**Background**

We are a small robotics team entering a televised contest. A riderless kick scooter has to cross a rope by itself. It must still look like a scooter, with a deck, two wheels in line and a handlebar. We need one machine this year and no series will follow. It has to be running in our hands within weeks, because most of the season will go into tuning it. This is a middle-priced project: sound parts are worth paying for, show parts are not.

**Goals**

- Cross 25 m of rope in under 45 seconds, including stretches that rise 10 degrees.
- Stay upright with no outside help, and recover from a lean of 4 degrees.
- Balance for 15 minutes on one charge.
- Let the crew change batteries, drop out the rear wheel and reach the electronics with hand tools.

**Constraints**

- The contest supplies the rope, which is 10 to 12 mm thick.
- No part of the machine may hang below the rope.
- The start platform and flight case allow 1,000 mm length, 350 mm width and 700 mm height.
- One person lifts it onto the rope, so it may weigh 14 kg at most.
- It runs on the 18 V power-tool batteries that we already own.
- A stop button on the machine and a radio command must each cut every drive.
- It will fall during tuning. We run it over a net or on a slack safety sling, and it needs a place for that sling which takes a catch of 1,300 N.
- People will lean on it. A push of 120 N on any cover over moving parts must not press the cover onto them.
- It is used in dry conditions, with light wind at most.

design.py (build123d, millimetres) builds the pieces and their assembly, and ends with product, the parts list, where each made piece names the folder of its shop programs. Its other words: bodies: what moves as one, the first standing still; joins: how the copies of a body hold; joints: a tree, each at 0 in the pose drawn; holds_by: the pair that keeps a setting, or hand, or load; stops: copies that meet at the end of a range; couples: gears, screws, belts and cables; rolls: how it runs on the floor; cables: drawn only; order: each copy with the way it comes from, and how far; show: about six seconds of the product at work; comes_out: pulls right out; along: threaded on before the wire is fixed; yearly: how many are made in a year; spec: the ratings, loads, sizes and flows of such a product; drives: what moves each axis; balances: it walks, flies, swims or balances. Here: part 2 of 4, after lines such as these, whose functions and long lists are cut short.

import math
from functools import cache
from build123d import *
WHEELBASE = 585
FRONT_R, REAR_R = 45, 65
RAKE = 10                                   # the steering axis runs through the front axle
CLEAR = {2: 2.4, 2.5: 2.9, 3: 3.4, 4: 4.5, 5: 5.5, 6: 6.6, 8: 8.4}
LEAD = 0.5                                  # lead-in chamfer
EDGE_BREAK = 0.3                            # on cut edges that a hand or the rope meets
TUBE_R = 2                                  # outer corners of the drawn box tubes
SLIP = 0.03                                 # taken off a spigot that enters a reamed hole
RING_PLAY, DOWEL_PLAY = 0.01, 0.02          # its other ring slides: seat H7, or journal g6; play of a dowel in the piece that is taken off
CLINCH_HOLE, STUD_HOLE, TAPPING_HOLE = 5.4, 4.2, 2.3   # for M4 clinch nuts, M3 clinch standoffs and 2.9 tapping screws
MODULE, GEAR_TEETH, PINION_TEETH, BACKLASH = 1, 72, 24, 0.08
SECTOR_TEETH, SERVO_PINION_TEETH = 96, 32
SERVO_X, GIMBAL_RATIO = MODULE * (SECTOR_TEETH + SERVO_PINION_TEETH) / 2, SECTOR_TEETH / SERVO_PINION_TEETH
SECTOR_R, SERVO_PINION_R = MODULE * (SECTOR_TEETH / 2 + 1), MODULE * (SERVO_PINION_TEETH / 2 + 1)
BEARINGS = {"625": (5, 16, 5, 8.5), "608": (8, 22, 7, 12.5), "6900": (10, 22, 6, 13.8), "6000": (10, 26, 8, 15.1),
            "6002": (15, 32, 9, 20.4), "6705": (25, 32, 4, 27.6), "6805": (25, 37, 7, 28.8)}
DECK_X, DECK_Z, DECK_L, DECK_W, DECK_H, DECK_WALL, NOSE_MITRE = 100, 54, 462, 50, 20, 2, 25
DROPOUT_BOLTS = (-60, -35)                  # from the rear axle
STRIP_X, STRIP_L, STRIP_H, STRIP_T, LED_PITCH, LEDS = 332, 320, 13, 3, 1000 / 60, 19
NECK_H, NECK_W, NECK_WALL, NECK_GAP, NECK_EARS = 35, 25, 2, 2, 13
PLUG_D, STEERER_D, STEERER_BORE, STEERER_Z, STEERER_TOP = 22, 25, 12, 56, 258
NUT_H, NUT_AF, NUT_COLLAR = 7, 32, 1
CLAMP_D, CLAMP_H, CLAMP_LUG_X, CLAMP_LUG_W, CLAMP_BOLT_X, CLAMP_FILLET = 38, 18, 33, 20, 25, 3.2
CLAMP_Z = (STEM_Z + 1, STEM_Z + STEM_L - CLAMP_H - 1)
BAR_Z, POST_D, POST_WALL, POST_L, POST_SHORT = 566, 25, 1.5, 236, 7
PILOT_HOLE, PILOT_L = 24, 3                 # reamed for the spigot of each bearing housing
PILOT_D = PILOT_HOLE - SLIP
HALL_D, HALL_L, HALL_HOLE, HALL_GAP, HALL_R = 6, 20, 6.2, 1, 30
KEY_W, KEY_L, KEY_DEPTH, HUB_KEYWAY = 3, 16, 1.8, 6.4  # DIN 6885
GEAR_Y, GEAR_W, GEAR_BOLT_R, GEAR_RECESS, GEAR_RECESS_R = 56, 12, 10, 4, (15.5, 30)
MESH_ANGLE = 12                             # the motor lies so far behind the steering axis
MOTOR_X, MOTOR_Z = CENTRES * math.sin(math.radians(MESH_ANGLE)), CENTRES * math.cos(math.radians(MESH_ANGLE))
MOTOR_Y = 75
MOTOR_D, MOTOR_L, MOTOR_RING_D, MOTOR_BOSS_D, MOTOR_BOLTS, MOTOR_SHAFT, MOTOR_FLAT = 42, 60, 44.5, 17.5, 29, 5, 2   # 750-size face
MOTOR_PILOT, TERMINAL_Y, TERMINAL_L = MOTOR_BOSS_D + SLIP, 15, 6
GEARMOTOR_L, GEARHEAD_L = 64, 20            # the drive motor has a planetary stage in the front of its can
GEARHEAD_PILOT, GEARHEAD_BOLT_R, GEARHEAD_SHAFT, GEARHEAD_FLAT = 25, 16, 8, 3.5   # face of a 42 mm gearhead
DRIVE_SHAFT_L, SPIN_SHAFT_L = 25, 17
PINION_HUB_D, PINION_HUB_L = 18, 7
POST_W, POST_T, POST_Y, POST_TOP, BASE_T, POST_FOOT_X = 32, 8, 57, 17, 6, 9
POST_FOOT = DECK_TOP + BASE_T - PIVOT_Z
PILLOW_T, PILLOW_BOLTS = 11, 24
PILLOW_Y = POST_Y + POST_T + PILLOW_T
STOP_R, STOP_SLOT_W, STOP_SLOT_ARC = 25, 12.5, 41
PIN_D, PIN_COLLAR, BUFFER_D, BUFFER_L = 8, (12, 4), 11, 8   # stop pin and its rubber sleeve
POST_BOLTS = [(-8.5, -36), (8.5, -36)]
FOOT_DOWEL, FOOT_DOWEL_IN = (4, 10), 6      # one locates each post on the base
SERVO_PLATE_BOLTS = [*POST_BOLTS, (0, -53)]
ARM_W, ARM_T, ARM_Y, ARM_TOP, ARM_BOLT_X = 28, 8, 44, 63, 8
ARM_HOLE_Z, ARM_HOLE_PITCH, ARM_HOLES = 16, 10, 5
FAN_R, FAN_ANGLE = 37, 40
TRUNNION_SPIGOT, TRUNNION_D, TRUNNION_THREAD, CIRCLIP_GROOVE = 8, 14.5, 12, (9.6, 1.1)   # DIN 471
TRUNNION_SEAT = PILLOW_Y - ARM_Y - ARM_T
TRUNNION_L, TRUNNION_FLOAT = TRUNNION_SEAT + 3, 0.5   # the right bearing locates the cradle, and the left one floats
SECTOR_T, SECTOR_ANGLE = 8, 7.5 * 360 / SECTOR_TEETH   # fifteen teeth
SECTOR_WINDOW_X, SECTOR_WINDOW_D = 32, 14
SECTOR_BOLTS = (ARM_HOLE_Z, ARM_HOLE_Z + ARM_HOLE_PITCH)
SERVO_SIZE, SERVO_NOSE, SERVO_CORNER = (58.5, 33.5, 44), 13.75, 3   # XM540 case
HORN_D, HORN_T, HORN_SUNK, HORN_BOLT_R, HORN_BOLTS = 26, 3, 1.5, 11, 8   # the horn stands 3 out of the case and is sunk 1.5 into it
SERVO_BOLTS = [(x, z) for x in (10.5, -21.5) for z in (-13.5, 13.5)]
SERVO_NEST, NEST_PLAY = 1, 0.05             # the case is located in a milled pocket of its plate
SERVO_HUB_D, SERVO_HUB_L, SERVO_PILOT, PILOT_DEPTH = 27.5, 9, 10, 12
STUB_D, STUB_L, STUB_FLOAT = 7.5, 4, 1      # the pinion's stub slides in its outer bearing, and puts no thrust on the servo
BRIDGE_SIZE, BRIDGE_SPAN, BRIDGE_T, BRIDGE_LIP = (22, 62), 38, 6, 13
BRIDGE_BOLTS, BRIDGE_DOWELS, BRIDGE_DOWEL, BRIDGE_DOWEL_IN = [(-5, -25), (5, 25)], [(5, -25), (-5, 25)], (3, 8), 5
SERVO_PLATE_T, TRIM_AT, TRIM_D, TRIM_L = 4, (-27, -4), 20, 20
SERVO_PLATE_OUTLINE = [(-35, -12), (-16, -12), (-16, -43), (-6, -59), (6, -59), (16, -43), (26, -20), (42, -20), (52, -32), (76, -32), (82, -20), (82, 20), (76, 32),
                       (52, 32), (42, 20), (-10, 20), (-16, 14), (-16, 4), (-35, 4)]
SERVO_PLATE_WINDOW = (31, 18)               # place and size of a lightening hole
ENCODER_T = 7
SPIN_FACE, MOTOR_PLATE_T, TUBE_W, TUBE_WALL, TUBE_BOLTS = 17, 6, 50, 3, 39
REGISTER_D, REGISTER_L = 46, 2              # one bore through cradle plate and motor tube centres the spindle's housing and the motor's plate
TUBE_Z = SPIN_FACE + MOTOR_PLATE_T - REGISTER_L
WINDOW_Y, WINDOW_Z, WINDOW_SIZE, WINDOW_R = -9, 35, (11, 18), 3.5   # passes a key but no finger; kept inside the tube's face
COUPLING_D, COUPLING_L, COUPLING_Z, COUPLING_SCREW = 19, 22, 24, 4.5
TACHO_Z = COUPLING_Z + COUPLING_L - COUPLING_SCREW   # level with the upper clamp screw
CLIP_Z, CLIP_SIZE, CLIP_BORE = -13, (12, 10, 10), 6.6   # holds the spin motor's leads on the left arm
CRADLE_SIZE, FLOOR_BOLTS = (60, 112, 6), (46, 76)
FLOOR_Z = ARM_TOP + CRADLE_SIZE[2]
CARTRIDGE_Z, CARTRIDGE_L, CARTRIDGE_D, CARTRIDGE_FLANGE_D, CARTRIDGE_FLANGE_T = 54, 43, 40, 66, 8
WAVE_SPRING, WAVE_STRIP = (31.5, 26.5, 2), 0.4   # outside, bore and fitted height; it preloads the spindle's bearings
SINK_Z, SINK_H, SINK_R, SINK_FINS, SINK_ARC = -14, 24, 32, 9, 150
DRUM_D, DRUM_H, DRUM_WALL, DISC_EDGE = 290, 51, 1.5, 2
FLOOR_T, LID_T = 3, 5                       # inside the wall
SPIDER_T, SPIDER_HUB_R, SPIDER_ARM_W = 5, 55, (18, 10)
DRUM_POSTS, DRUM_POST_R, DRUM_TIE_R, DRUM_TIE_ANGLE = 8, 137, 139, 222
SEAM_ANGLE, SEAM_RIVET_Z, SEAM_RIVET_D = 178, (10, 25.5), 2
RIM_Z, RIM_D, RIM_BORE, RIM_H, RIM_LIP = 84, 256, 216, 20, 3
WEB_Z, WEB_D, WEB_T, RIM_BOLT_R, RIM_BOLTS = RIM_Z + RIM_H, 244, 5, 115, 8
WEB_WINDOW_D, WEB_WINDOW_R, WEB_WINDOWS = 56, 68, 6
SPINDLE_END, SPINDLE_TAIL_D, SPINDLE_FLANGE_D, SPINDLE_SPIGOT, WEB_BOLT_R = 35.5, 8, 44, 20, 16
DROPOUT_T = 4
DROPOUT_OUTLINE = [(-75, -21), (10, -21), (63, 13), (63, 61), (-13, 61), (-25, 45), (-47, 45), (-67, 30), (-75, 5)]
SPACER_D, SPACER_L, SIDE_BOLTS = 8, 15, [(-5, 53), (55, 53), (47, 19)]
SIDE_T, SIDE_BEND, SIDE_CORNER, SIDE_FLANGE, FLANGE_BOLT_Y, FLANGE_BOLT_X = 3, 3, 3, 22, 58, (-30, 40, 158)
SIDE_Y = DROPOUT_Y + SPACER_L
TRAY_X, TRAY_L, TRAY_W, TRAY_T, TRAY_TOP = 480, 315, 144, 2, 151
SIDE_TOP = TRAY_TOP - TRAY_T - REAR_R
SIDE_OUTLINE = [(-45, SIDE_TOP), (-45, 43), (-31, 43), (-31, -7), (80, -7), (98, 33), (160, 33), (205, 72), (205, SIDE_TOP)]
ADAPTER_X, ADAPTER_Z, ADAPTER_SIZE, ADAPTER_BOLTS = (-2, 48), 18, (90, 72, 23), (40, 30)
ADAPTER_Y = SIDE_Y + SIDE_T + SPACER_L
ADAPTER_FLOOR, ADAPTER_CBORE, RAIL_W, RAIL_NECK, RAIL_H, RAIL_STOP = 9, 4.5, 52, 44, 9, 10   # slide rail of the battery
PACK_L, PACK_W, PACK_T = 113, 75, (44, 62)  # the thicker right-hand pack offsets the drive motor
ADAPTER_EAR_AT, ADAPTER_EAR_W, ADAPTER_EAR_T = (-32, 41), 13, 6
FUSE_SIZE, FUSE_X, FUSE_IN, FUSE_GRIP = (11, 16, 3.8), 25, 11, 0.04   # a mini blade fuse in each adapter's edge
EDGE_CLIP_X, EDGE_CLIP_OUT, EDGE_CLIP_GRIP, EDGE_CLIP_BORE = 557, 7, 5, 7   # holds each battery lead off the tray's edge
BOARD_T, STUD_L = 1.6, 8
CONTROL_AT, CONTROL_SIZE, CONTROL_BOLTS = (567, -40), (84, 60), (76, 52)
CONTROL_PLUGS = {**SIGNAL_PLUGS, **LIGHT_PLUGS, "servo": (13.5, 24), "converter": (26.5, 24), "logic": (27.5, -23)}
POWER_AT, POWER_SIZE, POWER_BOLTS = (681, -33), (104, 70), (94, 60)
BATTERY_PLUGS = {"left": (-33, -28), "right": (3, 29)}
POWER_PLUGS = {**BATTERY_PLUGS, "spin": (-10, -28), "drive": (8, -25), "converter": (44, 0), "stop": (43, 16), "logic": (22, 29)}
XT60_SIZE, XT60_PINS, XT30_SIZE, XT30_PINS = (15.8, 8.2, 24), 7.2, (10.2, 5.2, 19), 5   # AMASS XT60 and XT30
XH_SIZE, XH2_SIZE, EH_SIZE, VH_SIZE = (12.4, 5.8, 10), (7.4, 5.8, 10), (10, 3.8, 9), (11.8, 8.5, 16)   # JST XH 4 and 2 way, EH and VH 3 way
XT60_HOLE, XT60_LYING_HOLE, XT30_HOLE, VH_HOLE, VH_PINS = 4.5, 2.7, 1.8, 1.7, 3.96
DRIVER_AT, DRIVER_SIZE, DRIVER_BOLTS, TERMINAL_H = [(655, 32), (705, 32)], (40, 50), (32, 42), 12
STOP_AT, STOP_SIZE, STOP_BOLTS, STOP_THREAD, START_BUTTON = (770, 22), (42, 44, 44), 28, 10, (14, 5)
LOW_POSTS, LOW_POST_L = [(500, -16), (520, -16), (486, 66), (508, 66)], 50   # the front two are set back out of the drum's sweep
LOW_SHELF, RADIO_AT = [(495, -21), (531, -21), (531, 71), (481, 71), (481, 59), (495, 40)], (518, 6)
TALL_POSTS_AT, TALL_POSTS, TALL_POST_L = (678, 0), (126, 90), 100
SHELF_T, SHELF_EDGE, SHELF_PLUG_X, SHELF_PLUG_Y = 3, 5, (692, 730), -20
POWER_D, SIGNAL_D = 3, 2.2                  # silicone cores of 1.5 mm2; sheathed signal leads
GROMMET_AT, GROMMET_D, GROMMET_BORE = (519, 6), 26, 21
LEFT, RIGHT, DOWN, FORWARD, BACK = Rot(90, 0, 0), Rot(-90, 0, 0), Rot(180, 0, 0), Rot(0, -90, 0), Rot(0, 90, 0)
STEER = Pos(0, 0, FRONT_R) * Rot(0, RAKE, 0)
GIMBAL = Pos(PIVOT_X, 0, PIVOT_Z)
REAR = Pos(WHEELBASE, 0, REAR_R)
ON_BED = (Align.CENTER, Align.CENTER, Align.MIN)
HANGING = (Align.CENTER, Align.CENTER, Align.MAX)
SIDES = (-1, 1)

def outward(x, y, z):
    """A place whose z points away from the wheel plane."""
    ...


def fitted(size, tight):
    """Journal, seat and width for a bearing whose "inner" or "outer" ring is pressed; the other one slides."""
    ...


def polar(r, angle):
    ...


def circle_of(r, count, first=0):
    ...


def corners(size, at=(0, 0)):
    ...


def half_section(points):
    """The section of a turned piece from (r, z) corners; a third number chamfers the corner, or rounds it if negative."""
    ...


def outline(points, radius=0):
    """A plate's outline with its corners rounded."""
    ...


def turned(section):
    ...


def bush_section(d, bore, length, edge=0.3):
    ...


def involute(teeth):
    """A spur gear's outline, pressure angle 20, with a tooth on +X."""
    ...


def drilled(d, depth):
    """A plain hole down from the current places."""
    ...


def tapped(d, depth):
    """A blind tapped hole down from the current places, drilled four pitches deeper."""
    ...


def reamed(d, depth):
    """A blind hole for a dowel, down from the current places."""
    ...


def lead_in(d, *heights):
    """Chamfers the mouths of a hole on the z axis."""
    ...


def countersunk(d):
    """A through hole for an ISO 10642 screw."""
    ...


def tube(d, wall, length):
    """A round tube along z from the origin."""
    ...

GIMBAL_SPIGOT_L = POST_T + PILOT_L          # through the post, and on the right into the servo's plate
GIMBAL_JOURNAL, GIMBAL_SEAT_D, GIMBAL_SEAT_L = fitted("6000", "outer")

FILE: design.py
def pedestal_post(bolts):
    """Its foot is milled square to its faces."""
    with BuildPart() as part:
        with BuildSketch() as plate:
            with Locations((0, POST_TOP)):
                Rectangle(POST_W, POST_TOP - POST_FOOT, align=(Align.CENTER, Align.MAX))
            fillet(plate.vertices().group_by(Axis.Y)[-1], 2)
        extrude(amount=POST_T)
        Hole(PILOT_HOLE / 2)
        with GridLocations(PILLOW_BOLTS, PILLOW_BOLTS, 2, 2):
            Hole(3 / 2)
        with Locations((0, -STOP_R), *bolts):
            Hole(CLEAR[4] / 2)
        with Locations([Pos(s * POST_FOOT_X, POST_FOOT, POST_T / 2) * LEFT for s in SIDES]):
            tapped(4, 12)
        with Locations(Pos(0, POST_FOOT, POST_T / 2) * LEFT):
            reamed(FOOT_DOWEL[0], FOOT_DOWEL_IN)
    return part.part


def make_left_post():
    return pedestal_post(POST_BOLTS)


def make_right_post():
    return pedestal_post(SERVO_PLATE_BOLTS)


PIN_L = PIN_COLLAR[1] + BUFFER_L + LEAD
STOP_PIN = [(4 / 2, 0), (PIN_COLLAR[0] / 2, 0, 0.3), (PIN_COLLAR[0] / 2, PIN_COLLAR[1], 0.3), (PIN_D / 2, PIN_COLLAR[1]), (PIN_D / 2, PIN_L, LEAD), (4 / 2, PIN_L)]


@cache
def make_stop_pin():
    """Stands on a post and ends the cradle's swing in the arm's slot"""
    return turned(STOP_PIN)


@cache
def make_gimbal_housing():
    with BuildPart() as part:
        with BuildSketch():
            RectangleRounded(POST_W, POST_W, 2)
        extrude(amount=PILLOW_T)
        Cylinder(PILOT_D / 2, GIMBAL_SPIGOT_L, align=HANGING)
        with Locations((0, 0, PILLOW_T)):
            CounterBoreHole(10, GIMBAL_SEAT_D / 2, GIMBAL_SEAT_L)
        rims = part.edges().filter_by(GeomType.CIRCLE).filter_by(lambda e: e.is_closed and e.radius > 10).sort_by(Axis.Z)
        chamfer([rims[0], rims[-1]], LEAD)
        with GridLocations(PILLOW_BOLTS, PILLOW_BOLTS, 2, 2):
            Hole(CLEAR[3] / 2)
    return part.part


def servo_outline(play=0):
    """The servo's case, seen along its output, which lies at the origin."""
    with BuildSketch() as case:
        with Locations((SERVO_NOSE - SERVO_SIZE[0] / 2, 0)):
            RectangleRounded(SERVO_SIZE[0] + play, SERVO_SIZE[1] + play, SERVO_CORNER)
    return case.sketch


def make_servo_plate():
    """The gimbal housing's pilot, the servo's nest and the bridge's dowel holes are cut in one set-up, and so fix the gears' centres."""
    with BuildPart() as part:
        extrude(outline(SERVO_PLATE_OUTLINE, 2), SERVO_PLATE_T)
        extrude(Pos(SERVO_X, 0) * servo_outline(NEST_PLAY), SERVO_NEST, mode=Mode.SUBTRACT)
        Hole(PILOT_HOLE / 2)
        with Locations((0, -STOP_R)):
            Hole((PIN_COLLAR[0] + 1) / 2)
        with Locations((SERVO_PLATE_WINDOW[0], 0)):
            Hole(SERVO_PLATE_WINDOW[1] / 2)
        with Locations(SERVO_PLATE_BOLTS):
            Hole(4 / 2)
        with Locations(TRIM_AT):
            Hole(5 / 2)
        with Locations((SERVO_X, 0)):
            Hole((HORN_D + 1) / 2)
            for d, places in ((CLEAR[2.5], SERVO_BOLTS), (CLEAR[4], BRIDGE_BOLTS), (BRIDGE_DOWEL[0] + DOWEL_PLAY, BRIDGE_DOWELS)):
                with Locations(places):
                    Hole(d / 2)
    return part.part


TRIM_WEIGHT = bush_section(TRIM_D, CLEAR[5], TRIM_L)


@cache
def make_trim_weight():
    return turned(TRIM_WEIGHT)


STUB_JOURNAL, STUB_SEAT_D, STUB_SEAT_L = fitted("625", "outer")
SERVO_TEETH = (SERVO_HUB_L, SERVO_HUB_L + SECTOR_T)
STUB_SHOULDER = SERVO_TEETH[1] + STUB_L
STUB_END = STUB_SHOULDER + STUB_FLOAT + STUB_SEAT_L
SERVO_PINION = [(0, PILOT_DEPTH), (SERVO_PILOT / 2, PILOT_DEPTH), (SERVO_PILOT / 2, 0, 0.3), (SERVO_HUB_D / 2, 0, 0.3), (SERVO_HUB_D / 2, SERVO_TEETH[0]),
                (SERVO_PINION_R, SERVO_TEETH[0]), (SERVO_PINION_R, SERVO_TEETH[1]), (STUB_D / 2, SERVO_TEETH[1]), (STUB_D / 2, STUB_SHOULDER),
                (STUB_JOURNAL / 2, STUB_SHOULDER), (STUB_JOURNAL / 2, STUB_END, 0.3), (0, STUB_END)]
BRIDGE_LEG = SERVO_NEST + HORN_T + STUB_SHOULDER + STUB_FLOAT - SERVO_PLATE_T


def make_servo_pinion():
    """Bolted to the servo's horn; its stub runs in the bridge, which spares the servo most of the tooth force"""
    with BuildPart() as part:
        revolve(half_section(SERVO_PINION), Axis.Z)
        with BuildSketch(Plane.XY.offset(SERVO_TEETH[0])):
            Circle(SERVO_PINION_R + 1)
            add(involute(SERVO_PINION_TEETH), mode=Mode.SUBTRACT)
        extrude(amount=SECTOR_T, mode=Mode.SUBTRACT)
        with PolarLocations(HORN_BOLT_R, HORN_BOLTS):
            Hole(CLEAR[2.5] / 2)
    return part.part


def make_pinion_bridge():
    """Stands over the pinion on two dowelled feet"""
    with BuildPart() as part:
        with BuildSketch(Plane.XY.offset(-BRIDGE_LEG)):
            RectangleRounded(*BRIDGE_SIZE, 2)
        extrude(amount=BRIDGE_LEG + BRIDGE_T)
        Box(BRIDGE_SIZE[0], BRIDGE_SPAN, BRIDGE_LEG, align=HANGING, mode=Mode.SUBTRACT)
        Cylinder(STUB_SEAT_D / 2, STUB_SEAT_L, align=ON_BED, mode=Mode.SUBTRACT)
        lead_in(STUB_SEAT_D, 0)
        Hole(BRIDGE_LIP / 2)
        with Locations([Pos(x, y, -BRIDGE_LEG) * DOWN for x, y in BRIDGE_BOLTS]):
            tapped(4, 10)
        with Locations([Pos(x, y, -BRIDGE_LEG) * DOWN for x, y in BRIDGE_DOWELS]):
            reamed(BRIDGE_DOWEL[0], BRIDGE_DOWEL_IN)
    return part.part


def sector_blank():
    """The sector before hobbing; its middle tooth lies on +X, and its tab along the cradle's arm."""
    with BuildPart() as part:
        with BuildSketch():
            add(outline([(0, 0), polar(2 * SECTOR_R, -SECTOR_ANGLE), polar(2 * SECTOR_R, SECTOR_ANGLE)]))
            Circle(SECTOR_R, mode=Mode.INTERSECT)
            Circle(13)
            SlotCenterPoint((0, SECTOR_BOLTS[1] / 2), (0, SECTOR_BOLTS[1]), 16)
        extrude(amount=SECTOR_T)
        Hole(TRUNNION_SPIGOT / 2)
        with Locations([(0, z) for z in SECTOR_BOLTS]):
            Hole(CLEAR[5] / 2)
        with Locations((SECTOR_WINDOW_X, 0)):
            Hole(SECTOR_WINDOW_D / 2)
    return part.part


def make_sector():
    with BuildPart() as part:
        add(sector_blank())
        extrude(involute(SECTOR_TEETH), SECTOR_T, mode=Mode.INTERSECT)
    return part.part


# ================================================================ cradle, drum and flywheel
ARM_BOLTS = corners((2 * ARM_BOLT_X, 2 * ARM_Y + ARM_T))
SPINDLE_D, SPINDLE_SEAT_D, SPINDLE_SEAT_L = fitted("6002", "inner")
CARTRIDGE_TOP = CARTRIDGE_Z + CARTRIDGE_L


@cache
def make_cradle_arm():
    """Its top is milled square to its faces; the two countersunk screws centre it on the cradle plate."""
    with BuildPart() as part:
        with BuildSketch():
            left, right = polar(FAN_R, -90 - FAN_ANGLE), polar(FAN_R, -90 + FAN_ANGLE)
            with BuildLine():
                Polyline(left, (-ARM_W / 2, -ARM_T), (-ARM_W / 2, ARM_TOP), (ARM_W / 2, ARM_TOP), (ARM_W / 2, -ARM_T), right)
                ThreePointArc(right, (0, -FAN_R), left)
            make_face()
            SlotArc(Edge.make_circle(STOP_R, start_angle=270 - STOP_SLOT_ARC / 2, end_angle=270 + STOP_SLOT_ARC / 2), STOP_SLOT_W, mode=Mode.SUBTRACT)
        extrude(amount=ARM_T, dir=(0, 0, 1))
        Hole(TRUNNION_SPIGOT / 2)
        lead_in(TRUNNION_SPIGOT, 0, ARM_T)
        with Locations([(0, ARM_HOLE_Z + k * ARM_HOLE_PITCH) for k in range(ARM_HOLES)]):
            Hole(5 / 2)
        with Locations([Pos(s * ARM_BOLT_X, ARM_TOP, ARM_T / 2) * RIGHT for s in SIDES]):
            tapped(4, 12)
    return part.part


def trunnion_section(grip, play=0):
    """z runs outward from the arm; grip is what the spigot passes through, and play is left on each side of the bearing."""
    spigot, journal, (groove_d, groove_w) = (TRUNNION_SPIGOT - SLIP) / 2, GIMBAL_JOURNAL / 2, CIRCLIP_GROOVE
    shoulder, groove = TRUNNION_SEAT - GIMBAL_SEAT_L - play, TRUNNION_SEAT + play
    return [(0, 0.5 - grip), (spigot, 0.5 - grip, 0.3), (spigot, 0), (TRUNNION_D / 2, 0, 0.3), (TRUNNION_D / 2, shoulder, 0.3),
            (journal, shoulder), (journal, groove), (groove_d / 2, groove), (groove_d / 2, groove + groove_w),
            (journal, groove + groove_w), (journal, TRUNNION_L, LEAD), (0, TRUNNION_L)]


def trunnion(grip, play=0):
    with BuildPart() as part:
        revolve(half_section(trunnion_section(grip, play)), Axis.Z)
        with Locations(Pos(0, 0, 0.5 - grip) * DOWN):
            tapped(5, TRUNNION_THREAD)
    return part.part


def make_left_trunnion():
    return trunnion(ARM_T, TRUNNION_FLOAT)


def make_right_trunnion():
    return trunnion(ARM_T + SECTOR_T)


def make_cradle_plate():
    with BuildPart() as part:
        Box(*CRADLE_SIZE, align=ON_BED)
        fillet(part.edges().filter_by(Axis.Z), 4)
        Hole(REGISTER_D / 2)
        lead_in(REGISTER_D, CRADLE_SIZE[2])
        with GridLocations(TUBE_BOLTS, TUBE_BOLTS, 2, 2):
            Hole(CLEAR[4] / 2)
        with GridLocations(*FLOOR_BOLTS, 2, 2):
            Hole(4 / 2)
        with Locations([(x, y, CRADLE_SIZE[2]) for x, y in ARM_BOLTS]):
            countersunk(4)
    return part.part


def make_motor_tube():
    """Stands between the spin motor and the cradle, faced at both ends and bored through; the window gives access to the coupling."""
    with BuildPart() as part:
        with BuildSketch():
            RectangleRounded(TUBE_W, TUBE_W, TUBE_R)
            Rectangle(TUBE_W - 2 * TUBE_WALL, TUBE_W - 2 * TUBE_WALL, mode=Mode.SUBTRACT)
        extrude(amount=ARM_TOP - TUBE_Z)
        Hole(REGISTER_D / 2)
        with BuildSketch(Plane.YZ):
            with Locations((WINDOW_Y, WINDOW_Z - TUBE_Z)):
                RectangleRounded(*WINDOW_SIZE, WINDOW_R)
        extrude(amount=-TUBE_W, mode=Mode.SUBTRACT)
        with Locations(Pos(TUBE_W / 2, 0, TACHO_Z - TUBE_Z) * BACK):
            drilled(HALL_HOLE, TUBE_WALL)
    return part.part


def make_motor_plate():
    with BuildPart() as part:
        Box(TUBE_W, TUBE_W, MOTOR_PLATE_T - REGISTER_L, align=ON_BED)
        fillet(part.edges().filter_by(Axis.Z), 2)
        Cylinder((REGISTER_D - SLIP) / 2, MOTOR_PLATE_T, align=ON_BED)
        chamfer(part.edges().sort_by(Axis.Z)[-1], LEAD)
        Hole(MOTOR_PILOT / 2)
        with GridLocations(MOTOR_BOLTS, 0, 2, 1):
            Hole(CLEAR[4] / 2)
        with GridLocations(TUBE_BOLTS, TUBE_BOLTS, 2, 2):
            Hole(CLEAR[4] / 2)
    return part.part


WAVE_Z, NOSE_Z = CARTRIDGE_Z + SPINDLE_SEAT_L, ARM_TOP - REGISTER_L - 1
SPINDLE_HOUSING = [(SPINDLE_SEAT_D / 2, CARTRIDGE_Z, LEAD), (CARTRIDGE_D / 2, CARTRIDGE_Z, LEAD), (CARTRIDGE_D / 2, NOSE_Z), ((REGISTER_D - SLIP) / 2, NOSE_Z, LEAD),
                   ((REGISTER_D - SLIP) / 2, FLOOR_Z), (CARTRIDGE_FLANGE_D / 2, FLOOR_Z, LEAD),
                   (CARTRIDGE_FLANGE_D / 2, FLOOR_Z + CARTRIDGE_FLANGE_T, LEAD), (CARTRIDGE_D / 2, FLOOR_Z + CARTRIDGE_FLANGE_T), (CARTRIDGE_D / 2, CARTRIDGE_TOP, LEAD),
                   (SPINDLE_SEAT_D / 2, CARTRIDGE_TOP, LEAD), (SPINDLE_SEAT_D / 2, CARTRIDGE_TOP - SPINDLE_SEAT_L), (14, CARTRIDGE_TOP - SPINDLE_SEAT_L),
                   (14, WAVE_Z + WAVE_SPRING[2]), (SPINDLE_SEAT_D / 2, WAVE_Z + WAVE_SPRING[2])]
SPINDLE_THREAD = (CARTRIDGE_Z + 0.5, COUPLING_Z + COUPLING_L + 0.5)   # M12 x 1, with a relief at its shoulder
SPINDLE = [(0, SPINDLE_END), (SPINDLE_TAIL_D / 2, SPINDLE_END, LEAD), (SPINDLE_TAIL_D / 2, SPINDLE_THREAD[1]), (6, SPINDLE_THREAD[1], 0.7), (6, SPINDLE_THREAD[0] - 2),
           (5.2, SPINDLE_THREAD[0] - 2), (5.2, SPINDLE_THREAD[0]), (SPINDLE_D / 2, SPINDLE_THREAD[0], LEAD), (SPINDLE_D / 2, CARTRIDGE_TOP), (10, CARTRIDGE_TOP),
           (10, WEB_Z - WEB_T), (SPINDLE_FLANGE_D / 2, WEB_Z - WEB_T, LEAD), (SPINDLE_FLANGE_D / 2, WEB_Z, LEAD), ((SPINDLE_SPIGOT - SLIP) / 2, WEB_Z),
           ((SPINDLE_SPIGOT - SLIP) / 2, WEB_Z + WEB_T, LEAD), (0, WEB_Z + WEB_T)]
SPINDLE_SPACER = bush_section(20, 15.2, CARTRIDGE_L - 2 * SPINDLE_SEAT_L)
RIM = [(RIM_BORE / 2, 0, 1), (RIM_D / 2, 0, 1), (RIM_D / 2, RIM_H + RIM_LIP, 1), (WEB_D / 2, RIM_H + RIM_LIP, LEAD), (WEB_D / 2, RIM_H), (RIM_BORE / 2, RIM_H, LEAD)]


def make_spindle_housing():
    with BuildPart() as part:
        revolve(half_section(SPINDLE_HOUSING), Axis.Z)
        with GridLocations(TUBE_BOLTS, TUBE_BOLTS, 2, 2):
            Cylinder(4 / 2, CARTRIDGE_TOP, align=ON_BED, mode=Mode.SUBTRACT)
    return part.part


def make_spindle():
    with BuildPart() as part:
        revolve(half_section(SPINDLE), Axis.Z)
        with Locations((0, 0, WEB_Z)), PolarLocations(WEB_BOLT_R, 4):
            drilled(5, WEB_T)
    return part.part


def make_spindle_spacer():
    return turned(SPINDLE_SPACER)


def make_flywheel_web():
    with BuildPart() as part:
        Cylinder((WEB_D - 2 * SLIP) / 2, WEB_T, align=ON_BED)
        Hole(SPINDLE_SPIGOT / 2)
        lead_in(SPINDLE_SPIGOT, 0)
        chamfer(part.edges().filter_by(GeomType.CIRCLE).sort_by(SortBy.RADIUS)[-2:].sort_by(Axis.Z)[0], LEAD)
        with PolarLocations(WEB_WINDOW_R, WEB_WINDOWS):
            Hole(WEB_WINDOW_D / 2)
        with Locations([(x, y, WEB_T) for x, y in circle_of(WEB_BOLT_R, 4) + circle_of(RIM_BOLT_R, RIM_BOLTS)]):
            countersunk(5)
    return part.part


def make_flywheel_rim():
    with BuildPart() as part:
        revolve(half_section(RIM), Axis.Z)
        with Locations((0, 0, RIM_H)), PolarLocations(RIM_BOLT_R, RIM_BOLTS):
            tapped(5, 13)
    return part.part


def drum_disc(thickness, tie_angle):
    """A floor or lid, inner face up; the wall stands in the rebate of its edge."""
    with BuildPart() as part:
        Cylinder(DRUM_D / 2, DISC_EDGE, align=ON_BED)
        Cylinder(DRUM_D / 2 - DRUM_WALL - 0.2, thickness, align=ON_BED)
        with PolarLocations(DRUM_POST_R, DRUM_POSTS):
            Hole(CLEAR[4] / 2)
        with Locations(polar(DRUM_TIE_R, tie_angle)):
            Hole(CLEAR[4] / 2)
    return part.part


def make_drum_floor():
    with BuildPart() as part:
        add(drum_disc(FLOOR_T, DRUM_TIE_ANGLE))
        Hole((CARTRIDGE_FLANGE_D + 1) / 2)
        with GridLocations(*FLOOR_BOLTS, 2, 2):
            Hole(CLEAR[4] / 2)
    return part.part


def make_drum_spider():
    root, tip = (w / 2 for w in SPIDER_ARM_W)
    start = math.sqrt(SPIDER_HUB_R ** 2 - root ** 2)
    with BuildPart() as part:
        with BuildSketch() as plate:
            Circle(SPIDER_HUB_R)
            with PolarLocations(0, DRUM_POSTS):
                add(outline([(0, -root), (start, -root), (DRUM_POST_R, -tip), (DRUM_POST_R + tip, -tip), (DRUM_POST_R + tip, tip), (DRUM_POST_R, tip), (start, root), (0, root)]))
            fillet(plate.vertices().filter_by(lambda v: abs(math.hypot(v.X, v.Y) - SPIDER_HUB_R) < 0.01), 6)
            fillet(plate.vertices().filter_by(lambda v: math.hypot(v.X, v.Y) > DRUM_POST_R + tip), 3)
        extrude(amount=SPIDER_T)
        Hole((CARTRIDGE_FLANGE_D + 0.4) / 2)
        with Locations(circle_of(DRUM_POST_R, DRUM_POSTS) + corners(FLOOR_BOLTS)):
            Hole(CLEAR[4] / 2)
    return part.part


def make_drum_lid():
    return drum_disc(LID_T, -DRUM_TIE_ANGLE)


DRUM_WALL_H = DRUM_H - 2 * DISC_EDGE
SEAM_RIVETS = [Rot(0, 0, SEAM_ANGLE) * Pos(DRUM_D / 2, 0, z - DISC_EDGE) * BACK for z in SEAM_RIVET_Z]


def make_drum_wall():
    """Its ends lap at the front, where two rivets hold them; the lap is drawn at one thickness"""
    with BuildPart() as part:
        tube(DRUM_D, DRUM_WALL, DRUM_WALL_H)
        with Locations(SEAM_RIVETS):
            drilled(SEAM_RIVET_D, 2 * DRUM_WALL)
    return part.part


# ================================================================ rear frame and tray
ADAPTER_HOLES = [corners(ADAPTER_BOLTS, (x, ADAPTER_Z)) for x in ADAPTER_X]
FLANGE_BOLTS = [(WHEELBASE + x, s * FLANGE_BOLT_Y) for s in SIDES for x in FLANGE_BOLT_X]
STUDS = [*corners(CONTROL_BOLTS, CONTROL_AT), *corners(POWER_BOLTS, POWER_AT), *(p for at in DRIVER_AT for p in corners(DRIVER_BOLTS, at))]
TRAY_POSTS = [*LOW_POSTS, *corners(TALL_POSTS, TALL_POSTS_AT)]
STOP_HOLES = [(STOP_AT[0], STOP_AT[1] + s * STOP_BOLTS / 2) for s in SIDES]


@cache
def make_dropout():
    """The axle's slot is open below, so the rear wheel drops out once its nut is slack."""
    with BuildPart() as part:
        with BuildSketch():
            add(outline(DROPOUT_OUTLINE, 4))
            SlotCenterPoint((0, -REAR_R / 2), (0, 0), CLEAR[8], mode=Mode.SUBTRACT)
        extrude(amount=DROPOUT_T)
        with Locations([(x, DECK_Z - REAR_R) for x in DROPOUT_BOLTS]):
            Hole(CLEAR[5] / 2)
        with Locations(SIDE_BOLTS):
            Hole(CLINCH_HOLE / 2)
    return part.part


def side_plate(adapter_holes):
    """The left-hand form: a skirt whose top is bent outward to carry the tray."""
    front, rear = SIDE_OUTLINE[0][0], SIDE_OUTLINE[-1][0]
    with BuildPart() as part:
        with BuildSketch(Plane.XZ) as skirt:
            add(outline(SIDE_OUTLINE))
            fillet(skirt.vertices().filter_by(lambda v: v.Y < SIDE_TOP - 1), SIDE_CORNER)
        extrude(amount=SIDE_T)
        with Locations((front, 0, SIDE_TOP)):
            Box(rear - front, SIDE_FLANGE, SIDE_T, align=(Align.MIN, Align.MAX, Align.MAX))
        for y, z, radius in ((-SIDE_T, SIDE_TOP - SIDE_T, SIDE_BEND), (0, SIDE_TOP, SIDE_BEND + SIDE_T)):
            fillet(part.edges().filter_by(Axis.X).sort_by_distance(((front + rear) / 2, y, z))[0], radius)
        with Locations(LEFT):
            with Locations(SIDE_BOLTS):
                Hole(CLEAR[4] / 2)
            with Locations(adapter_holes):
                Hole(CLINCH_HOLE / 2)
        with Locations([(x, SIDE_Y - FLANGE_BOLT_Y, SIDE_TOP) for x in FLANGE_BOLT_X]):
            drilled(CLEAR[4], SIDE_T)
    return part.part


def make_left_side_plate():
    return side_plate(ADAPTER_HOLES[0])


def make_right_side_plate():
    return mirror(side_plate(ADAPTER_HOLES[1]), Plane.XZ)


def make_tray():
    with BuildPart() as part:
        Box(TRAY_L, TRAY_W, TRAY_T, align=(Align.MIN, Align.CENTER, Align.MAX))
        fillet(part.edges().filter_by(Axis.Z), 5)
        chamfer(part.faces().filter_by(Plane.XY).edges(), EDGE_BREAK)
        with Locations((-TRAY_X, 0)):
            for d, places in ((CLEAR[4], STOP_HOLES), (CLINCH_HOLE, FLANGE_BOLTS), (STUD_HOLE, STUDS), (GROMMET_D, [GROMMET_AT])):
                with Locations(places):
                    Hole(d / 2)
            with Locations([Pos(x, y, -TRAY_T) * DOWN for x, y in TRAY_POSTS]):
                countersunk(3)
    return part.part


def drilled_card(size, thickness, bolts, hole, radius):
    with BuildPart() as part:
        Box(*size, thickness, align=ON_BED)
        fillet(part.edges().filter_by(Axis.Z), radius)
        with GridLocations(*bolts, 2, 2):
            Hole(hole / 2)
    return part.part


def make_low_shelf():
    with BuildPart() as part:
        extrude(outline(LOW_SHELF, 4), SHELF_T)
        with Locations(LOW_POSTS):
            Hole(CLEAR[3] / 2)
    return part.part


def make_top_shelf():
    return drilled_card([v + 2 * SHELF_EDGE for v in TALL_POSTS], SHELF_T, TALL_POSTS, CLEAR[3], 4)


def pin_holes(places, pitch, d, count=2):
    """A row of holes for a heavy plug at each place."""
    with Locations(*places), GridLocations(pitch, 0, count, 1):
        Hole(d / 2)


def make_control_board():
    with BuildPart() as part:
        add(drilled_card(CONTROL_SIZE, BOARD_T, CONTROL_BOLTS, 3.2, 2))
        pin_holes([CONTROL_PLUGS["converter"]], XT30_PINS, XT30_HOLE)
        pin_holes([CONTROL_PLUGS["logic"]], VH_PINS, VH_HOLE, 3)
    return part.part


def make_power_board():
    with BuildPart() as part:
        add(drilled_card(POWER_SIZE, BOARD_T, POWER_BOLTS, 3.2, 2))
        pin_holes([*BATTERY_PLUGS.values(), POWER_PLUGS["spin"]], XT60_PINS, XT60_HOLE)
        pin_holes([Pos(*POWER_PLUGS["drive"]) * Rot(0, 0, 90)], XT60_PINS, XT60_LYING_HOLE)
        pin_holes([POWER_PLUGS["converter"]], XT30_PINS, XT30_HOLE)
        pin_holes([POWER_PLUGS["logic"]], VH_PINS, VH_HOLE, 3)
    return part.part


# ================================================================ standard parts
SOCKET = {2: 1.5, 2.5: 2, 3: 2.5, 4: 3, 5: 4, 6: 5, 8: 6}
CAP_HEAD = {2: 3.8, 2.5: 4.5, 3: 5.5, 4: 7, 5: 8.5, 6: 10, 8: 13}
HEX_HEAD = {5: 3.5, 8: 5.3}
NUTS = {5: (8, 4.7, 6.2), 6: (10, 5.2, 7), 8: (13, 6.8, 9.2), 12: (18, 6, 6)}   # across flats, hexagon, overall


def screw(d, length, head, key, depth):
    """A shank below z = 0 with the given head section, and a hexagon socket."""
    with BuildPart() as part:
        revolve(half_section([(0, -length), (d / 2, -length, 0.12 * d), *head]), Axis.Z)
        with BuildSketch(Plane.XY.offset(head[-1][1])):
            RegularPolygon(key / 2, 6, major_radius=False)
        extrude(amount=-depth, mode=Mode.SUBTRACT)
    return part.part


@cache
def make_cap_screw(d, length):
    """ISO 4762"""
    return screw(d, length, [(d / 2, 0), (CAP_HEAD[d] / 2, 0), (CAP_HEAD[d] / 2, d, 0.08 * d), (0, d)], SOCKET[d], 0.55 * d)


@cache
def make_button_screw(d, length):
    """ISO 7380"""
    r = {3: 5.7, 4: 7.6, 5: 9.5, 6: 10.5}[d] / 2
    return screw(d, length, [(d / 2, 0), (r, 0), (r, 0.2 * d, -0.15 * d), (0.45 * d, 0.55 * d), (0, 0.55 * d)], SOCKET[d] * 0.8, 0.33 * d)


@cache
def make_flat_screw(d, length):
    """ISO 10642"""
    return screw(d, length, [(d / 2, -0.62 * d), (1.12 * d, 0), (0, 0)], SOCKET[d] * 0.8, 0.44 * d)


def make_set_screw(d, length):
    """ISO 4026"""
    return screw(d, length, [(d / 2, 0), (0, 0)], d / 2, 0.65 * d)


@cache
def make_tapping_screw():
    """Pan head, 2.9 x 9.5"""
    with BuildPart() as part:
        revolve(half_section([(0, -9.5), (0.3, -9.5), (1.45, -7.2), (1.45, 0), (2.75, 0), (2.75, 2.4, -1.2), (0, 2.4)]), Axis.Z)
        with Locations((0, 0, 2.4)), PolarLocations(0, 2, angular_range=180):
            Box(2.8, 0.6, 1.2, align=HANGING, mode=Mode.SUBTRACT)
    return part.part


def hexagon(af, height, bore, collar=(0, 0)):
    """A hexagon with turned corners; collar is the diameter and height of a round part on top."""
    with BuildPart() as part:
        with BuildSketch():
            RegularPolygon(af / 2, 6, major_radius=False)
        extrude(amount=height)
        revolve(half_section([(0, 0), (af / 2 - 0.1, 0), (0.6 * af, 0.06 * af), (0.6 * af, height - 0.06 * af), (af / 2 - 0.1, height), (0, height)]), Axis.Z, mode=Mode.INTERSECT)
        if collar[1]:
            with Locations((0, 0, height)):
                Cylinder(collar[0] / 2, collar[1], align=ON_BED)
        if bore:
            Hole(bore / 2)
    return part.part


def make_hex_bolt(d, length):
    """ISO 4017"""
    with BuildPart() as part:
        revolve(half_section([(0, -length), (d / 2, -length, 0.6), (d / 2, 0), (0, 0)]), Axis.Z)
        add(hexagon(NUTS[d][0], HEX_HEAD[d], 0))
    return part.part


@cache
def make_nut(d):
    """ISO 7040, or ISO 4035 in M12 x 1"""
    af, height, overall = NUTS[d]
    return hexagon(af, height, d, (0.9 * af, overall - height))


@cache
def make_headset_nut():
    return hexagon(NUT_AF, NUT_H, STEERER_D, (BEARINGS["6805"][3] - 0.3, NUT_COLLAR))


@cache
def make_standoff(d, af, length):
    return hexagon(af, length, d)


@cache
def make_ring(d, bore, length):
    """Washers, shims, spacers, sleeves and clinch standoffs"""
    with BuildPart() as part:
        tube(d, (d - bore) / 2, length)
    return part.part


@cache
def make_dowel(d, length):
    """ISO 2338"""
    return turned([(0, 0), (d / 2, 0, 0.1 * d), (d / 2, length, 0.1 * d), (0, length)])


@cache
def make_seam_rivet():
    r, head = SEAM_RIVET_D / 2, 0.875 * SEAM_RIVET_D
    return turned([(0, -DRUM_WALL - 1.2), (head / 2, -DRUM_WALL - 1.2, -1.2), (head, -DRUM_WALL), (r, -DRUM_WALL), (r, 0), (head, 0), (head / 2, 1.2, -1.2), (0, 1.2)])

@cache
def make_clinch_nut():
    return turned([(2, -0.9), (CLINCH_HOLE / 2, -0.9), (CLINCH_HOLE / 2, 0), (3.95, 0), (3.95, 2), (2, 2)])


@cache
def make_circlip():
    with BuildPart() as part:
        tube(13.2, (13.2 - CIRCLIP_GROOVE[0]) / 2, 1)
        Box(7, 2, 1, align=(Align.MIN, Align.CENTER, Align.MIN), mode=Mode.SUBTRACT)
    return part.part


def raceway(size, r, play=0):
    """The row of balls that ties a bearing's rings together, drawn as a ridge inside the outer one"""
    _, _, width, land = BEARINGS[size]
    floor, low, high = land / 2 - 0.6 - play, 0.35 * width - play, 0.65 * width + play
    return [(r, 0), (r, low), (floor, low), (floor, high), (r, high), (r, width)]


@cache
def make_inner_ring(size):
    bore, _, width, land = BEARINGS[size]
    return turned([(bore / 2, 0, 0.3), *raceway(size, land / 2, 0.05), (bore / 2, width, 0.3)])


@cache
def make_outer_ring(size):
    _, outside, width, land = BEARINGS[size]
    return turned([(outside / 2, 0, 0.3), *raceway(size, land / 2 + 0.3), (outside / 2, width, 0.3)])


def make_wave_spring():
    """Three waves of thin strip, drawn 0.1 into the ring and the shoulder that it presses apart."""
    outside, bore, height = WAVE_SPRING
    rise = (height + 0.2 - WAVE_STRIP) / 2
    rims = [Edge.make_spline([(*polar(d / 2, a), rise - 0.1 + rise * math.sin(math.radians(3 * a))) for a in range(0, 360, 10)], periodic=True) for d in (bore, outside)]
    with BuildPart() as part:
        extrude(Face.make_surface_from_curves(*rims), WAVE_STRIP, dir=(0, 0, 1))
    return part.part


def make_key():
    with BuildPart() as part:
        with BuildSketch(Plane.YZ):
            SlotOverall(KEY_L, KEY_W, rotation=90)
        extrude(amount=KEY_W)
    return part.part


def block(size, radius, align=ON_BED):
    with BuildPart() as part:
        Box(*size, align=align)
        fillet(part.edges().filter_by(Axis.Z), radius)
    return part.part


# ================================================================ bought units
def motor_end(length):
    """The vents and the two terminals at the brush end of a can."""
    with Locations((0, 0, 18 - length)), PolarLocations(MOTOR_D / 2, 4):
        Box(6, 13, 5, mode=Mode.SUBTRACT)
    with Locations((0, 0, -length)):
        with PolarLocations(14, 4, 35):
            Box(6, 8, 6, mode=Mode.SUBTRACT)
        with GridLocations(0, 2 * TERMINAL_Y, 1, 2):
            Box(4.8, 0.8, TERMINAL_L, align=HANGING)


def end_cap(length):
    return [(MOTOR_D / 2, -length, -1.5), (7.5, -length), (7.5, -length - 4, -1.5), (2.55, -length - 4)]


def make_motor():
    """A 750-size can with its flux ring; its face is z = 0."""
    r, ring = MOTOR_D / 2, MOTOR_RING_D / 2
    with BuildPart() as part:
        revolve(half_section([(2.55, 4), (MOTOR_BOSS_D / 2, 4, LEAD), (MOTOR_BOSS_D / 2, 0), (r, 0, -1.5), (r, -3), (ring, -3), (ring, -36), (r, -36), *end_cap(MOTOR_L)]), Axis.Z)
        with GridLocations(MOTOR_BOLTS, 0, 2, 1):
            drilled(4, 7)
        motor_end(MOTOR_L)
    return part.part


def make_gearmotor():
    """A short can behind a planetary stage of the same diameter; its face is z = 0."""
    r, pilot, bore = MOTOR_D / 2, (GEARHEAD_PILOT - SLIP) / 2, GEARHEAD_SHAFT / 2 + 0.05
    with BuildPart() as part:
        revolve(half_section([(2.55, -GEARHEAD_L), (bore, -GEARHEAD_L), (bore, 2.5), (pilot, 2.5, LEAD), (pilot, 0), (r, 0, LEAD), (r, 0.3 - GEARHEAD_L),
                              (r - 0.3, -GEARHEAD_L), (r, -0.3 - GEARHEAD_L), *end_cap(GEARMOTOR_L)]), Axis.Z)
        with PolarLocations(GEARHEAD_BOLT_R, 4, 45):
            drilled(3, 7)
        motor_end(GEARMOTOR_L)
    return part.part


def make_motor_shaft():
    with BuildPart() as part:
        with Locations((0, 0, SPIN_SHAFT_L)):
            Cylinder(MOTOR_SHAFT / 2, SPIN_SHAFT_L + MOTOR_L + 9, align=HANGING)
        with Locations((MOTOR_FLAT, 0, SPIN_SHAFT_L)):
            Box(MOTOR_SHAFT, MOTOR_SHAFT, 10, align=(Align.MIN, Align.CENTER, Align.MAX), mode=Mode.SUBTRACT)
    return part.part


def make_gearmotor_shaft():
    """The output shaft and the armature behind it are drawn as one"""
    with BuildPart() as part:
        with Locations((0, 0, DRIVE_SHAFT_L)):
            Cylinder(GEARHEAD_SHAFT / 2, DRIVE_SHAFT_L + GEARHEAD_L - 0.1, align=HANGING)
        Cylinder(MOTOR_SHAFT / 2, GEARMOTOR_L + 6, align=HANGING)
        with Locations((GEARHEAD_FLAT, 0, DRIVE_SHAFT_L)):
            Box(GEARHEAD_SHAFT, GEARHEAD_SHAFT, 12, align=(Align.MIN, Align.CENTER, Align.MAX), mode=Mode.SUBTRACT)
    return part.part


def make_servo():
    """Its face is z = 0 and its output the origin"""
    with BuildPart() as part:
        extrude(servo_outline(), -SERVO_SIZE[2])
        drilled(HORN_D + 0.4, HORN_SUNK + 0.5)
        drilled(SERVO_PILOT + 0.1, 12)
        with Locations(SERVO_BOLTS):
            drilled(2.5, 6)
    return part.part


def make_servo_horn():
    with BuildPart() as part:
        revolve(half_section([(0, -11.9), (SERVO_PILOT / 2, -11.9), (SERVO_PILOT / 2, -HORN_SUNK), (HORN_D / 2, -HORN_SUNK), (HORN_D / 2, HORN_T),
                              (SERVO_PILOT / 2 - 0.02, HORN_T), (SERVO_PILOT / 2 - 0.02, HORN_T + 2), (0, HORN_T + 2)]), Axis.Z)
        with PolarLocations(HORN_BOLT_R, HORN_BOLTS):
            Hole(2.5 / 2)
    return part.part


def make_encoder():
    with BuildPart() as part:
        add(block((POST_W, POST_W, ENCODER_T), 2))
        Cylinder(9, ENCODER_T - 1.5, align=ON_BED, mode=Mode.SUBTRACT)
        with GridLocations(PILLOW_BOLTS, PILLOW_BOLTS, 2, 2):
            Hole(CLEAR[3] / 2)
    return part.part


@cache
def make_stud(d, length):
    """Hall sensors and the encoder's magnet"""
    with BuildPart() as part:
        Cylinder(d / 2, length, align=ON_BED)
    return part.part


def make_coupling():
    """Its helical cut is left out"""
    with BuildPart() as part:
        revolve(half_section([(MOTOR_SHAFT / 2, 0), (COUPLING_D / 2, 0, LEAD), (COUPLING_D / 2, COUPLING_L, LEAD), (SPINDLE_TAIL_D / 2, COUPLING_L),
                              (SPINDLE_TAIL_D / 2, COUPLING_L / 2), (MOTOR_SHAFT / 2, COUPLING_L / 2)]), Axis.Z)
        with Locations([Pos(-COUPLING_D / 2, -6, z) * FORWARD for z in (COUPLING_SCREW, COUPLING_L - COUPLING_SCREW)]):
            drilled(5, 6)
        Box(1, COUPLING_D / 2, COUPLING_L, align=(Align.CENTER, Align.MAX, Align.MIN), mode=Mode.SUBTRACT)
    return part.part


@cache
def make_lead_clip():
    with BuildPart() as part:
        add(block(CLIP_SIZE, 1))
        with Locations(Pos(0, 0, CLIP_SIZE[2] / 2) * BACK):
            Hole(CLIP_BORE / 2)
    return part.part


@cache
def make_edge_clip():
    """Grips the tray's edge, which lies along x, and holds a lead upright beside it, on +y."""
    r = EDGE_CLIP_BORE / 2 + 1.5
    with BuildPart() as part:
        with BuildSketch():
            with Locations((0, EDGE_CLIP_OUT)):
                Circle(r)
                Rectangle(2 * r, EDGE_CLIP_OUT + EDGE_CLIP_GRIP, align=(Align.CENTER, Align.MAX))
                Circle(EDGE_CLIP_BORE / 2, mode=Mode.SUBTRACT)
        extrude(amount=TRAY_T / 2 + 1.5, both=True)
        Box(2 * r, EDGE_CLIP_GRIP, TRAY_T, align=(Align.CENTER, Align.MAX, Align.CENTER), mode=Mode.SUBTRACT)
    return part.part


def sink_outline():
    with BuildSketch() as sink:
        SlotArc(Edge.make_circle(MOTOR_RING_D / 2 + 1, start_angle=180 - SINK_ARC / 2, end_angle=180 + SINK_ARC / 2), 2)
        with PolarLocations(SINK_R, SINK_FINS, 180 - SINK_ARC / 2 + 3, SINK_ARC - 6, endpoint=True):
            Rectangle(SINK_R - MOTOR_RING_D / 2 - 1, 2.5, align=(Align.MAX, Align.CENTER))
    return sink.sketch


def make_heat_sink():
    with BuildPart() as part:
        extrude(sink_outline(), SINK_H)
    return part.part


def cable_tie(bundle, head):
    """A 3.6 mm tie drawn tight round the given outline, with its head at that place."""
    with BuildPart() as part:
        with BuildSketch():
            add(bundle)
            offset(amount=1)
            with Locations(head):
                Rectangle(4.5, 5, align=(Align.MIN, Align.CENTER))
            add(bundle, mode=Mode.SUBTRACT)
        extrude(amount=1.8, both=True)
    return part.part


def round_the_motor(r, points):
    """The outline of a tie that lies on a motor of radius r and is lifted off it over the points, which lie on the +X side."""
    leave = lambda p: math.degrees(math.atan2(p[1], p[0]) + math.copysign(math.acos(r / math.hypot(*p)), p[1]))
    with BuildSketch() as bundle:
        with BuildLine():
            first, last = polar(r, leave(points[0])), polar(r, leave(points[-1]))
            Polyline(first, *points, last)
            ThreePointArc(last, (-r, 0), first)
        make_face()
    return bundle.sketch


def make_sink_tie():
    fins = circle_of(SINK_R, round(360 / ((SINK_ARC - 6) / (SINK_FINS - 1))), 3 - SINK_ARC / 2)[:SINK_FINS]
    tips = [(x - s * 1.25 * y / SINK_R, y + s * 1.25 * x / SINK_R) for x, y in fins for s in SIDES]
    return cable_tie(round_the_motor(MOTOR_RING_D / 2, tips), Rot(0, 0, -18) * Pos(SINK_R, 0))


def make_lead_tie():
    """Holds the spin sensor's lead against the motor's can."""
    over = MOTOR_D / 2 + SIGNAL_D + 0.1
    return cable_tie(round_the_motor(MOTOR_D / 2, [(over, -1), (over, 1)]), Rot(0, 0, -35) * Pos(MOTOR_D / 2, 0))


def make_harness_tie():
    """Drawn round the leads above the grommet, so that a pull from below ends there."""
    with BuildSketch() as bundle:
        Circle(GROMMET_BORE / 2 - 0.5)
    return cable_tie(bundle.sketch, Pos(GROMMET_BORE / 2 - 0.5, 0))


def make_neck_tie(half_width, top):
    """Round the neck and, on its left, the drive motor's leads."""
    bundle = outline([(-half_width, -NECK_H / 2), (half_width, -NECK_H / 2), (25, -NECK_H / 2 + 2), (25, top - 1), (half_width, top), (-half_width, top)])
    return cable_tie(bundle, Pos(0, -NECK_H / 2) * Rot(0, 0, -90) if top < NECK_H / 2 else Pos(0, top) * Rot(0, 0, 90))


def make_drum_tie():
    bundle = outline([(DRUM_TIE_R + 0.5, 0), (DRUM_D / 2, 0), (DRUM_D / 2, DRUM_H), (DRUM_TIE_R + 0.5, DRUM_H)])
    return cable_tie(bundle, Pos(DRUM_D / 2 - 2.5, DRUM_H) * Rot(0, 0, 90))


def make_quick_release():
    """Rod M6 along +y, cam head on the left lug, and a lever that wraps round the clamp."""
    face = -CLAMP_LUG_W / 2
    with BuildPart() as part:
        with Locations(Pos(-CLAMP_BOLT_X, face, 0) * RIGHT):
            Cylinder(3, 30, align=ON_BED)
            Cylinder(6, 2, align=HANGING)
        with BuildSketch():
            with Locations((-CLAMP_BOLT_X, face - 7)):
                Circle(6)
            SlotArc(Edge.make_three_point_arc((-CLAMP_BOLT_X, face - 9), (0, -CLAMP_D / 2 - 5), (CLAMP_D / 2 + 2, face)), 4)
        extrude(amount=5, both=True)
    return part.part


@cache
def make_light_strip():
    with BuildPart() as part:
        add(block((STRIP_L, STRIP_H, STRIP_T), 2))
        with Locations((0, 0, STRIP_T)), GridLocations(LED_PITCH, 0, LEDS, 1):
            Box(5, 5, 1, align=ON_BED)
    return part.part


LATCH_X, LATCH_BARB = -20, 0.6
BLADE_SIZE, BLADE_PITCH = (14, 0.8, 6), 36
BLADES = [Pos(RAIL_STOP - ADAPTER_SIZE[0] / 2 + 2, s * BLADE_PITCH / 2, ADAPTER_FLOOR + RAIL_H / 2) for s in SIDES]


FUSE = Pos(FUSE_X, FUSE_IN - (ADAPTER_SIZE[1] + FUSE_SIZE[1]) / 2, ADAPTER_FLOOR / 2)


@cache
def make_fuse():
    with BuildPart() as part:
        Box(*FUSE_SIZE)
    return part.part


@cache
def make_blade():
    with BuildPart() as part:
        Box(*BLADE_SIZE)
    return part.part


@cache
def make_adapter():
    """The battery slides in from the rear and latches in the floor; the ear carries a screw of the case."""
    length, width, depth = ADAPTER_SIZE
    with BuildPart() as part:
        add(block(ADAPTER_SIZE, 8))
        with BuildSketch():
            SlotCenterPoint((ADAPTER_EAR_AT[0], width / 2), ADAPTER_EAR_AT, ADAPTER_EAR_W)
        extrude(amount=ADAPTER_EAR_T)
        with Locations((*ADAPTER_EAR_AT, ADAPTER_EAR_T)):
            add(make_button_screw(4, 4))
        with Locations(FUSE):
            Box(*FUSE_SIZE[:2], FUSE_SIZE[2] - FUSE_GRIP, mode=Mode.SUBTRACT)
        with Locations((RAIL_STOP - length / 2, 0, ADAPTER_FLOOR)):
            Box(length, RAIL_W, RAIL_H, align=(Align.MIN, Align.CENTER, Align.MIN), mode=Mode.SUBTRACT)
            Box(length, RAIL_NECK, depth, align=(Align.MIN, Align.CENTER, Align.MIN), mode=Mode.SUBTRACT)
        with Locations((0, 0, ADAPTER_FLOOR)):
            with GridLocations(*ADAPTER_BOLTS, 2, 2):
                CounterBoreHole(CLEAR[4] / 2, 4.2, ADAPTER_CBORE)
            with Locations((LATCH_X, 0)):
                Box(4, 13, 1.5, align=HANGING, mode=Mode.SUBTRACT)
        with Locations(BLADES):
            add(make_blade(), mode=Mode.SUBTRACT)
    return part.part


PACK_X = PACK_L / 2 - ADAPTER_SIZE[0] / 2 - 3
BUTTON_SIZE, BUTTON_Z = (4, 26, 20), ADAPTER_SIZE[2] + 14


def make_battery(thickness):
    length, _, depth = ADAPTER_SIZE
    with BuildPart() as part:
        with Locations((PACK_X, 0, depth)):
            add(block((PACK_L, PACK_W, thickness), 10))
        chamfer(part.edges().group_by(Axis.Z)[-1], 4)
        with Locations((PACK_X, 0, depth + thickness)):
            Box(56, 44, 0.5, align=HANGING, mode=Mode.SUBTRACT)
        with Locations((RAIL_STOP - length / 2, 0, ADAPTER_FLOOR + 0.1)):
            Box(length - RAIL_STOP, RAIL_W - 0.3, RAIL_H - 0.2, align=(Align.MIN, Align.CENTER, Align.MIN))
            Box(length - RAIL_STOP, RAIL_NECK - 0.3, depth - ADAPTER_FLOOR, align=(Align.MIN, Align.CENTER, Align.MIN))
        with BuildSketch(Plane.XZ):
            add(outline([(LATCH_X - 1.8, ADAPTER_FLOOR + 0.1), (LATCH_X + 1.9, ADAPTER_FLOOR - LATCH_BARB), (LATCH_X + 1.9, ADAPTER_FLOOR + 0.1)]))
        extrude(amount=6, both=True)
        with Locations((PACK_X - PACK_L / 2, 0, BUTTON_Z)):
            add(make_battery_button(), mode=Mode.SUBTRACT)
        with Locations(BLADES):
            add(make_blade(), mode=Mode.SUBTRACT)
    return part.part


@cache
def make_battery_button():
    with BuildPart() as part:
        Box(*BUTTON_SIZE)
        fillet(part.edges().filter_by(Axis.X), 4)
        with Locations((BUTTON_SIZE[0] / 2, 0, 0)):
            Box(1.5, BUTTON_SIZE[1] + 3, BUTTON_SIZE[2], align=(Align.MIN, Align.CENTER, Align.CENTER))
    return part.part


@cache
def make_xt(size=XT60_SIZE):
    """A mated pair, standing on z = 0; the two cut corners key it at its minus pin, and its plus pin lies on +X."""
    with BuildPart() as part:
        Box(*size, align=ON_BED)
        chamfer(part.edges().filter_by(Axis.Z).group_by(Axis.X)[0], size[1] / 4)
    return part.part


@cache
def make_plug(size):
    """A shrouded socket with its keyed plug."""
    with BuildPart() as part:
        Box(*size[:2], 0.7 * size[2], align=ON_BED)
        Box(size[0] - 1.2, size[1] - 1.2, size[2], align=ON_BED)
    return part.part


@cache
def make_driver():
    """A card with a terminal block at each end and a finned bridge between them"""
    with BuildPart() as part:
        add(drilled_card(DRIVER_SIZE, BOARD_T, DRIVER_BOLTS, 3.2, 2))
        with GridLocations(0, DRIVER_BOLTS[1] - 2, 1, 2):
            Box(16, 9, TERMINAL_H, align=ON_BED)
        with GridLocations(4, 0, 5, 1):
            Box(1.5, 20, TERMINAL_H, align=ON_BED)
        with Locations((16, 0)):
            Box(*XH_SIZE[1::-1], TERMINAL_H, align=ON_BED)
    return part.part


def make_stop_box():
    with BuildPart() as part:
        add(block(STOP_SIZE, 4))
        with Locations([Pos(0, s * STOP_BOLTS / 2, 0) * DOWN for s in SIDES]):
            drilled(4, STOP_THREAD)
    return part.part


def make_stop_button():
    return turned([(0, 0), (9, 0), (9, 9), (14, 9), (14, 18, -5), (0, 18)])


def make_start_button():
    d, height = START_BUTTON
    return turned([(0, 0), (d / 2, 0), (d / 2, height, -1.5), (0, height)])


def make_grommet():
    return turned([(GROMMET_BORE / 2, -TRAY_T - 2, LEAD), (GROMMET_D / 2 + 1.5, -TRAY_T - 2, LEAD), (GROMMET_D / 2 + 1.5, -TRAY_T), (GROMMET_D / 2, -TRAY_T),
                   (GROMMET_D / 2, 0), (GROMMET_D / 2 + 1.5, 0), (GROMMET_D / 2 + 1.5, 2, LEAD), (GROMMET_BORE / 2, 2, LEAD)])


# ================================================================ where things sit
AXLE = Pos(0, 0, FRONT_R) * LEFT
MESH = 90 - RAKE - MESH_ANGLE               # from the front axle to the pinion, above the horizontal
LIVE_AXLE = AXLE * Rot(0, 0, MESH % (360 / GEAR_TEETH) - 360 / GEAR_TEETH)
DRIVE = STEER * Pos(MOTOR_X, -MOTOR_Y, MOTOR_Z) * RIGHT
DRIVE_SHAFT = DRIVE * Rot(0, 0, MESH_ANGLE - 180 / PINION_TEETH)
DRIVE_HUB = DRIVE_SHAFT * Pos(0, 0, MOTOR_Y - GEAR_Y + PINION_HUB_L) * DOWN
MOTOR_PLUG = STEER * Pos(MOTOR_X, -MOTOR_Y - 8, MOTOR_Z + MOTOR_D / 2 + XT60_SIZE[1] / 2) * LEFT
REAR_AXLE = REAR * LEFT
SERVO = GIMBAL * Pos(SERVO_X, POST_Y - SERVO_NEST, 0) * LEFT
HORN = SERVO * Rot(0, 0, 180 / SERVO_PINION_TEETH)
SERVO_SOCKET = SERVO * Pos(SERVO_NOSE, 0, 10 - SERVO_SIZE[2]) * BACK
SERVO_CLIP = GIMBAL * Pos(SERVO_X, PILLOW_Y + ENCODER_T / 2, -SERVO_SIZE[1] / 2) * DOWN
SPIN = GIMBAL * Pos(0, 0, SPIN_FACE)
BAR = STEER * Pos(0, 0, BAR_Z)
CLAMPS = [STEER * Pos(0, 0, z) for z in CLAMP_Z]
ADAPTERS = [REAR * outward(x, s * ADAPTER_Y, ADAPTER_Z) for x, s in zip(ADAPTER_X, SIDES)]
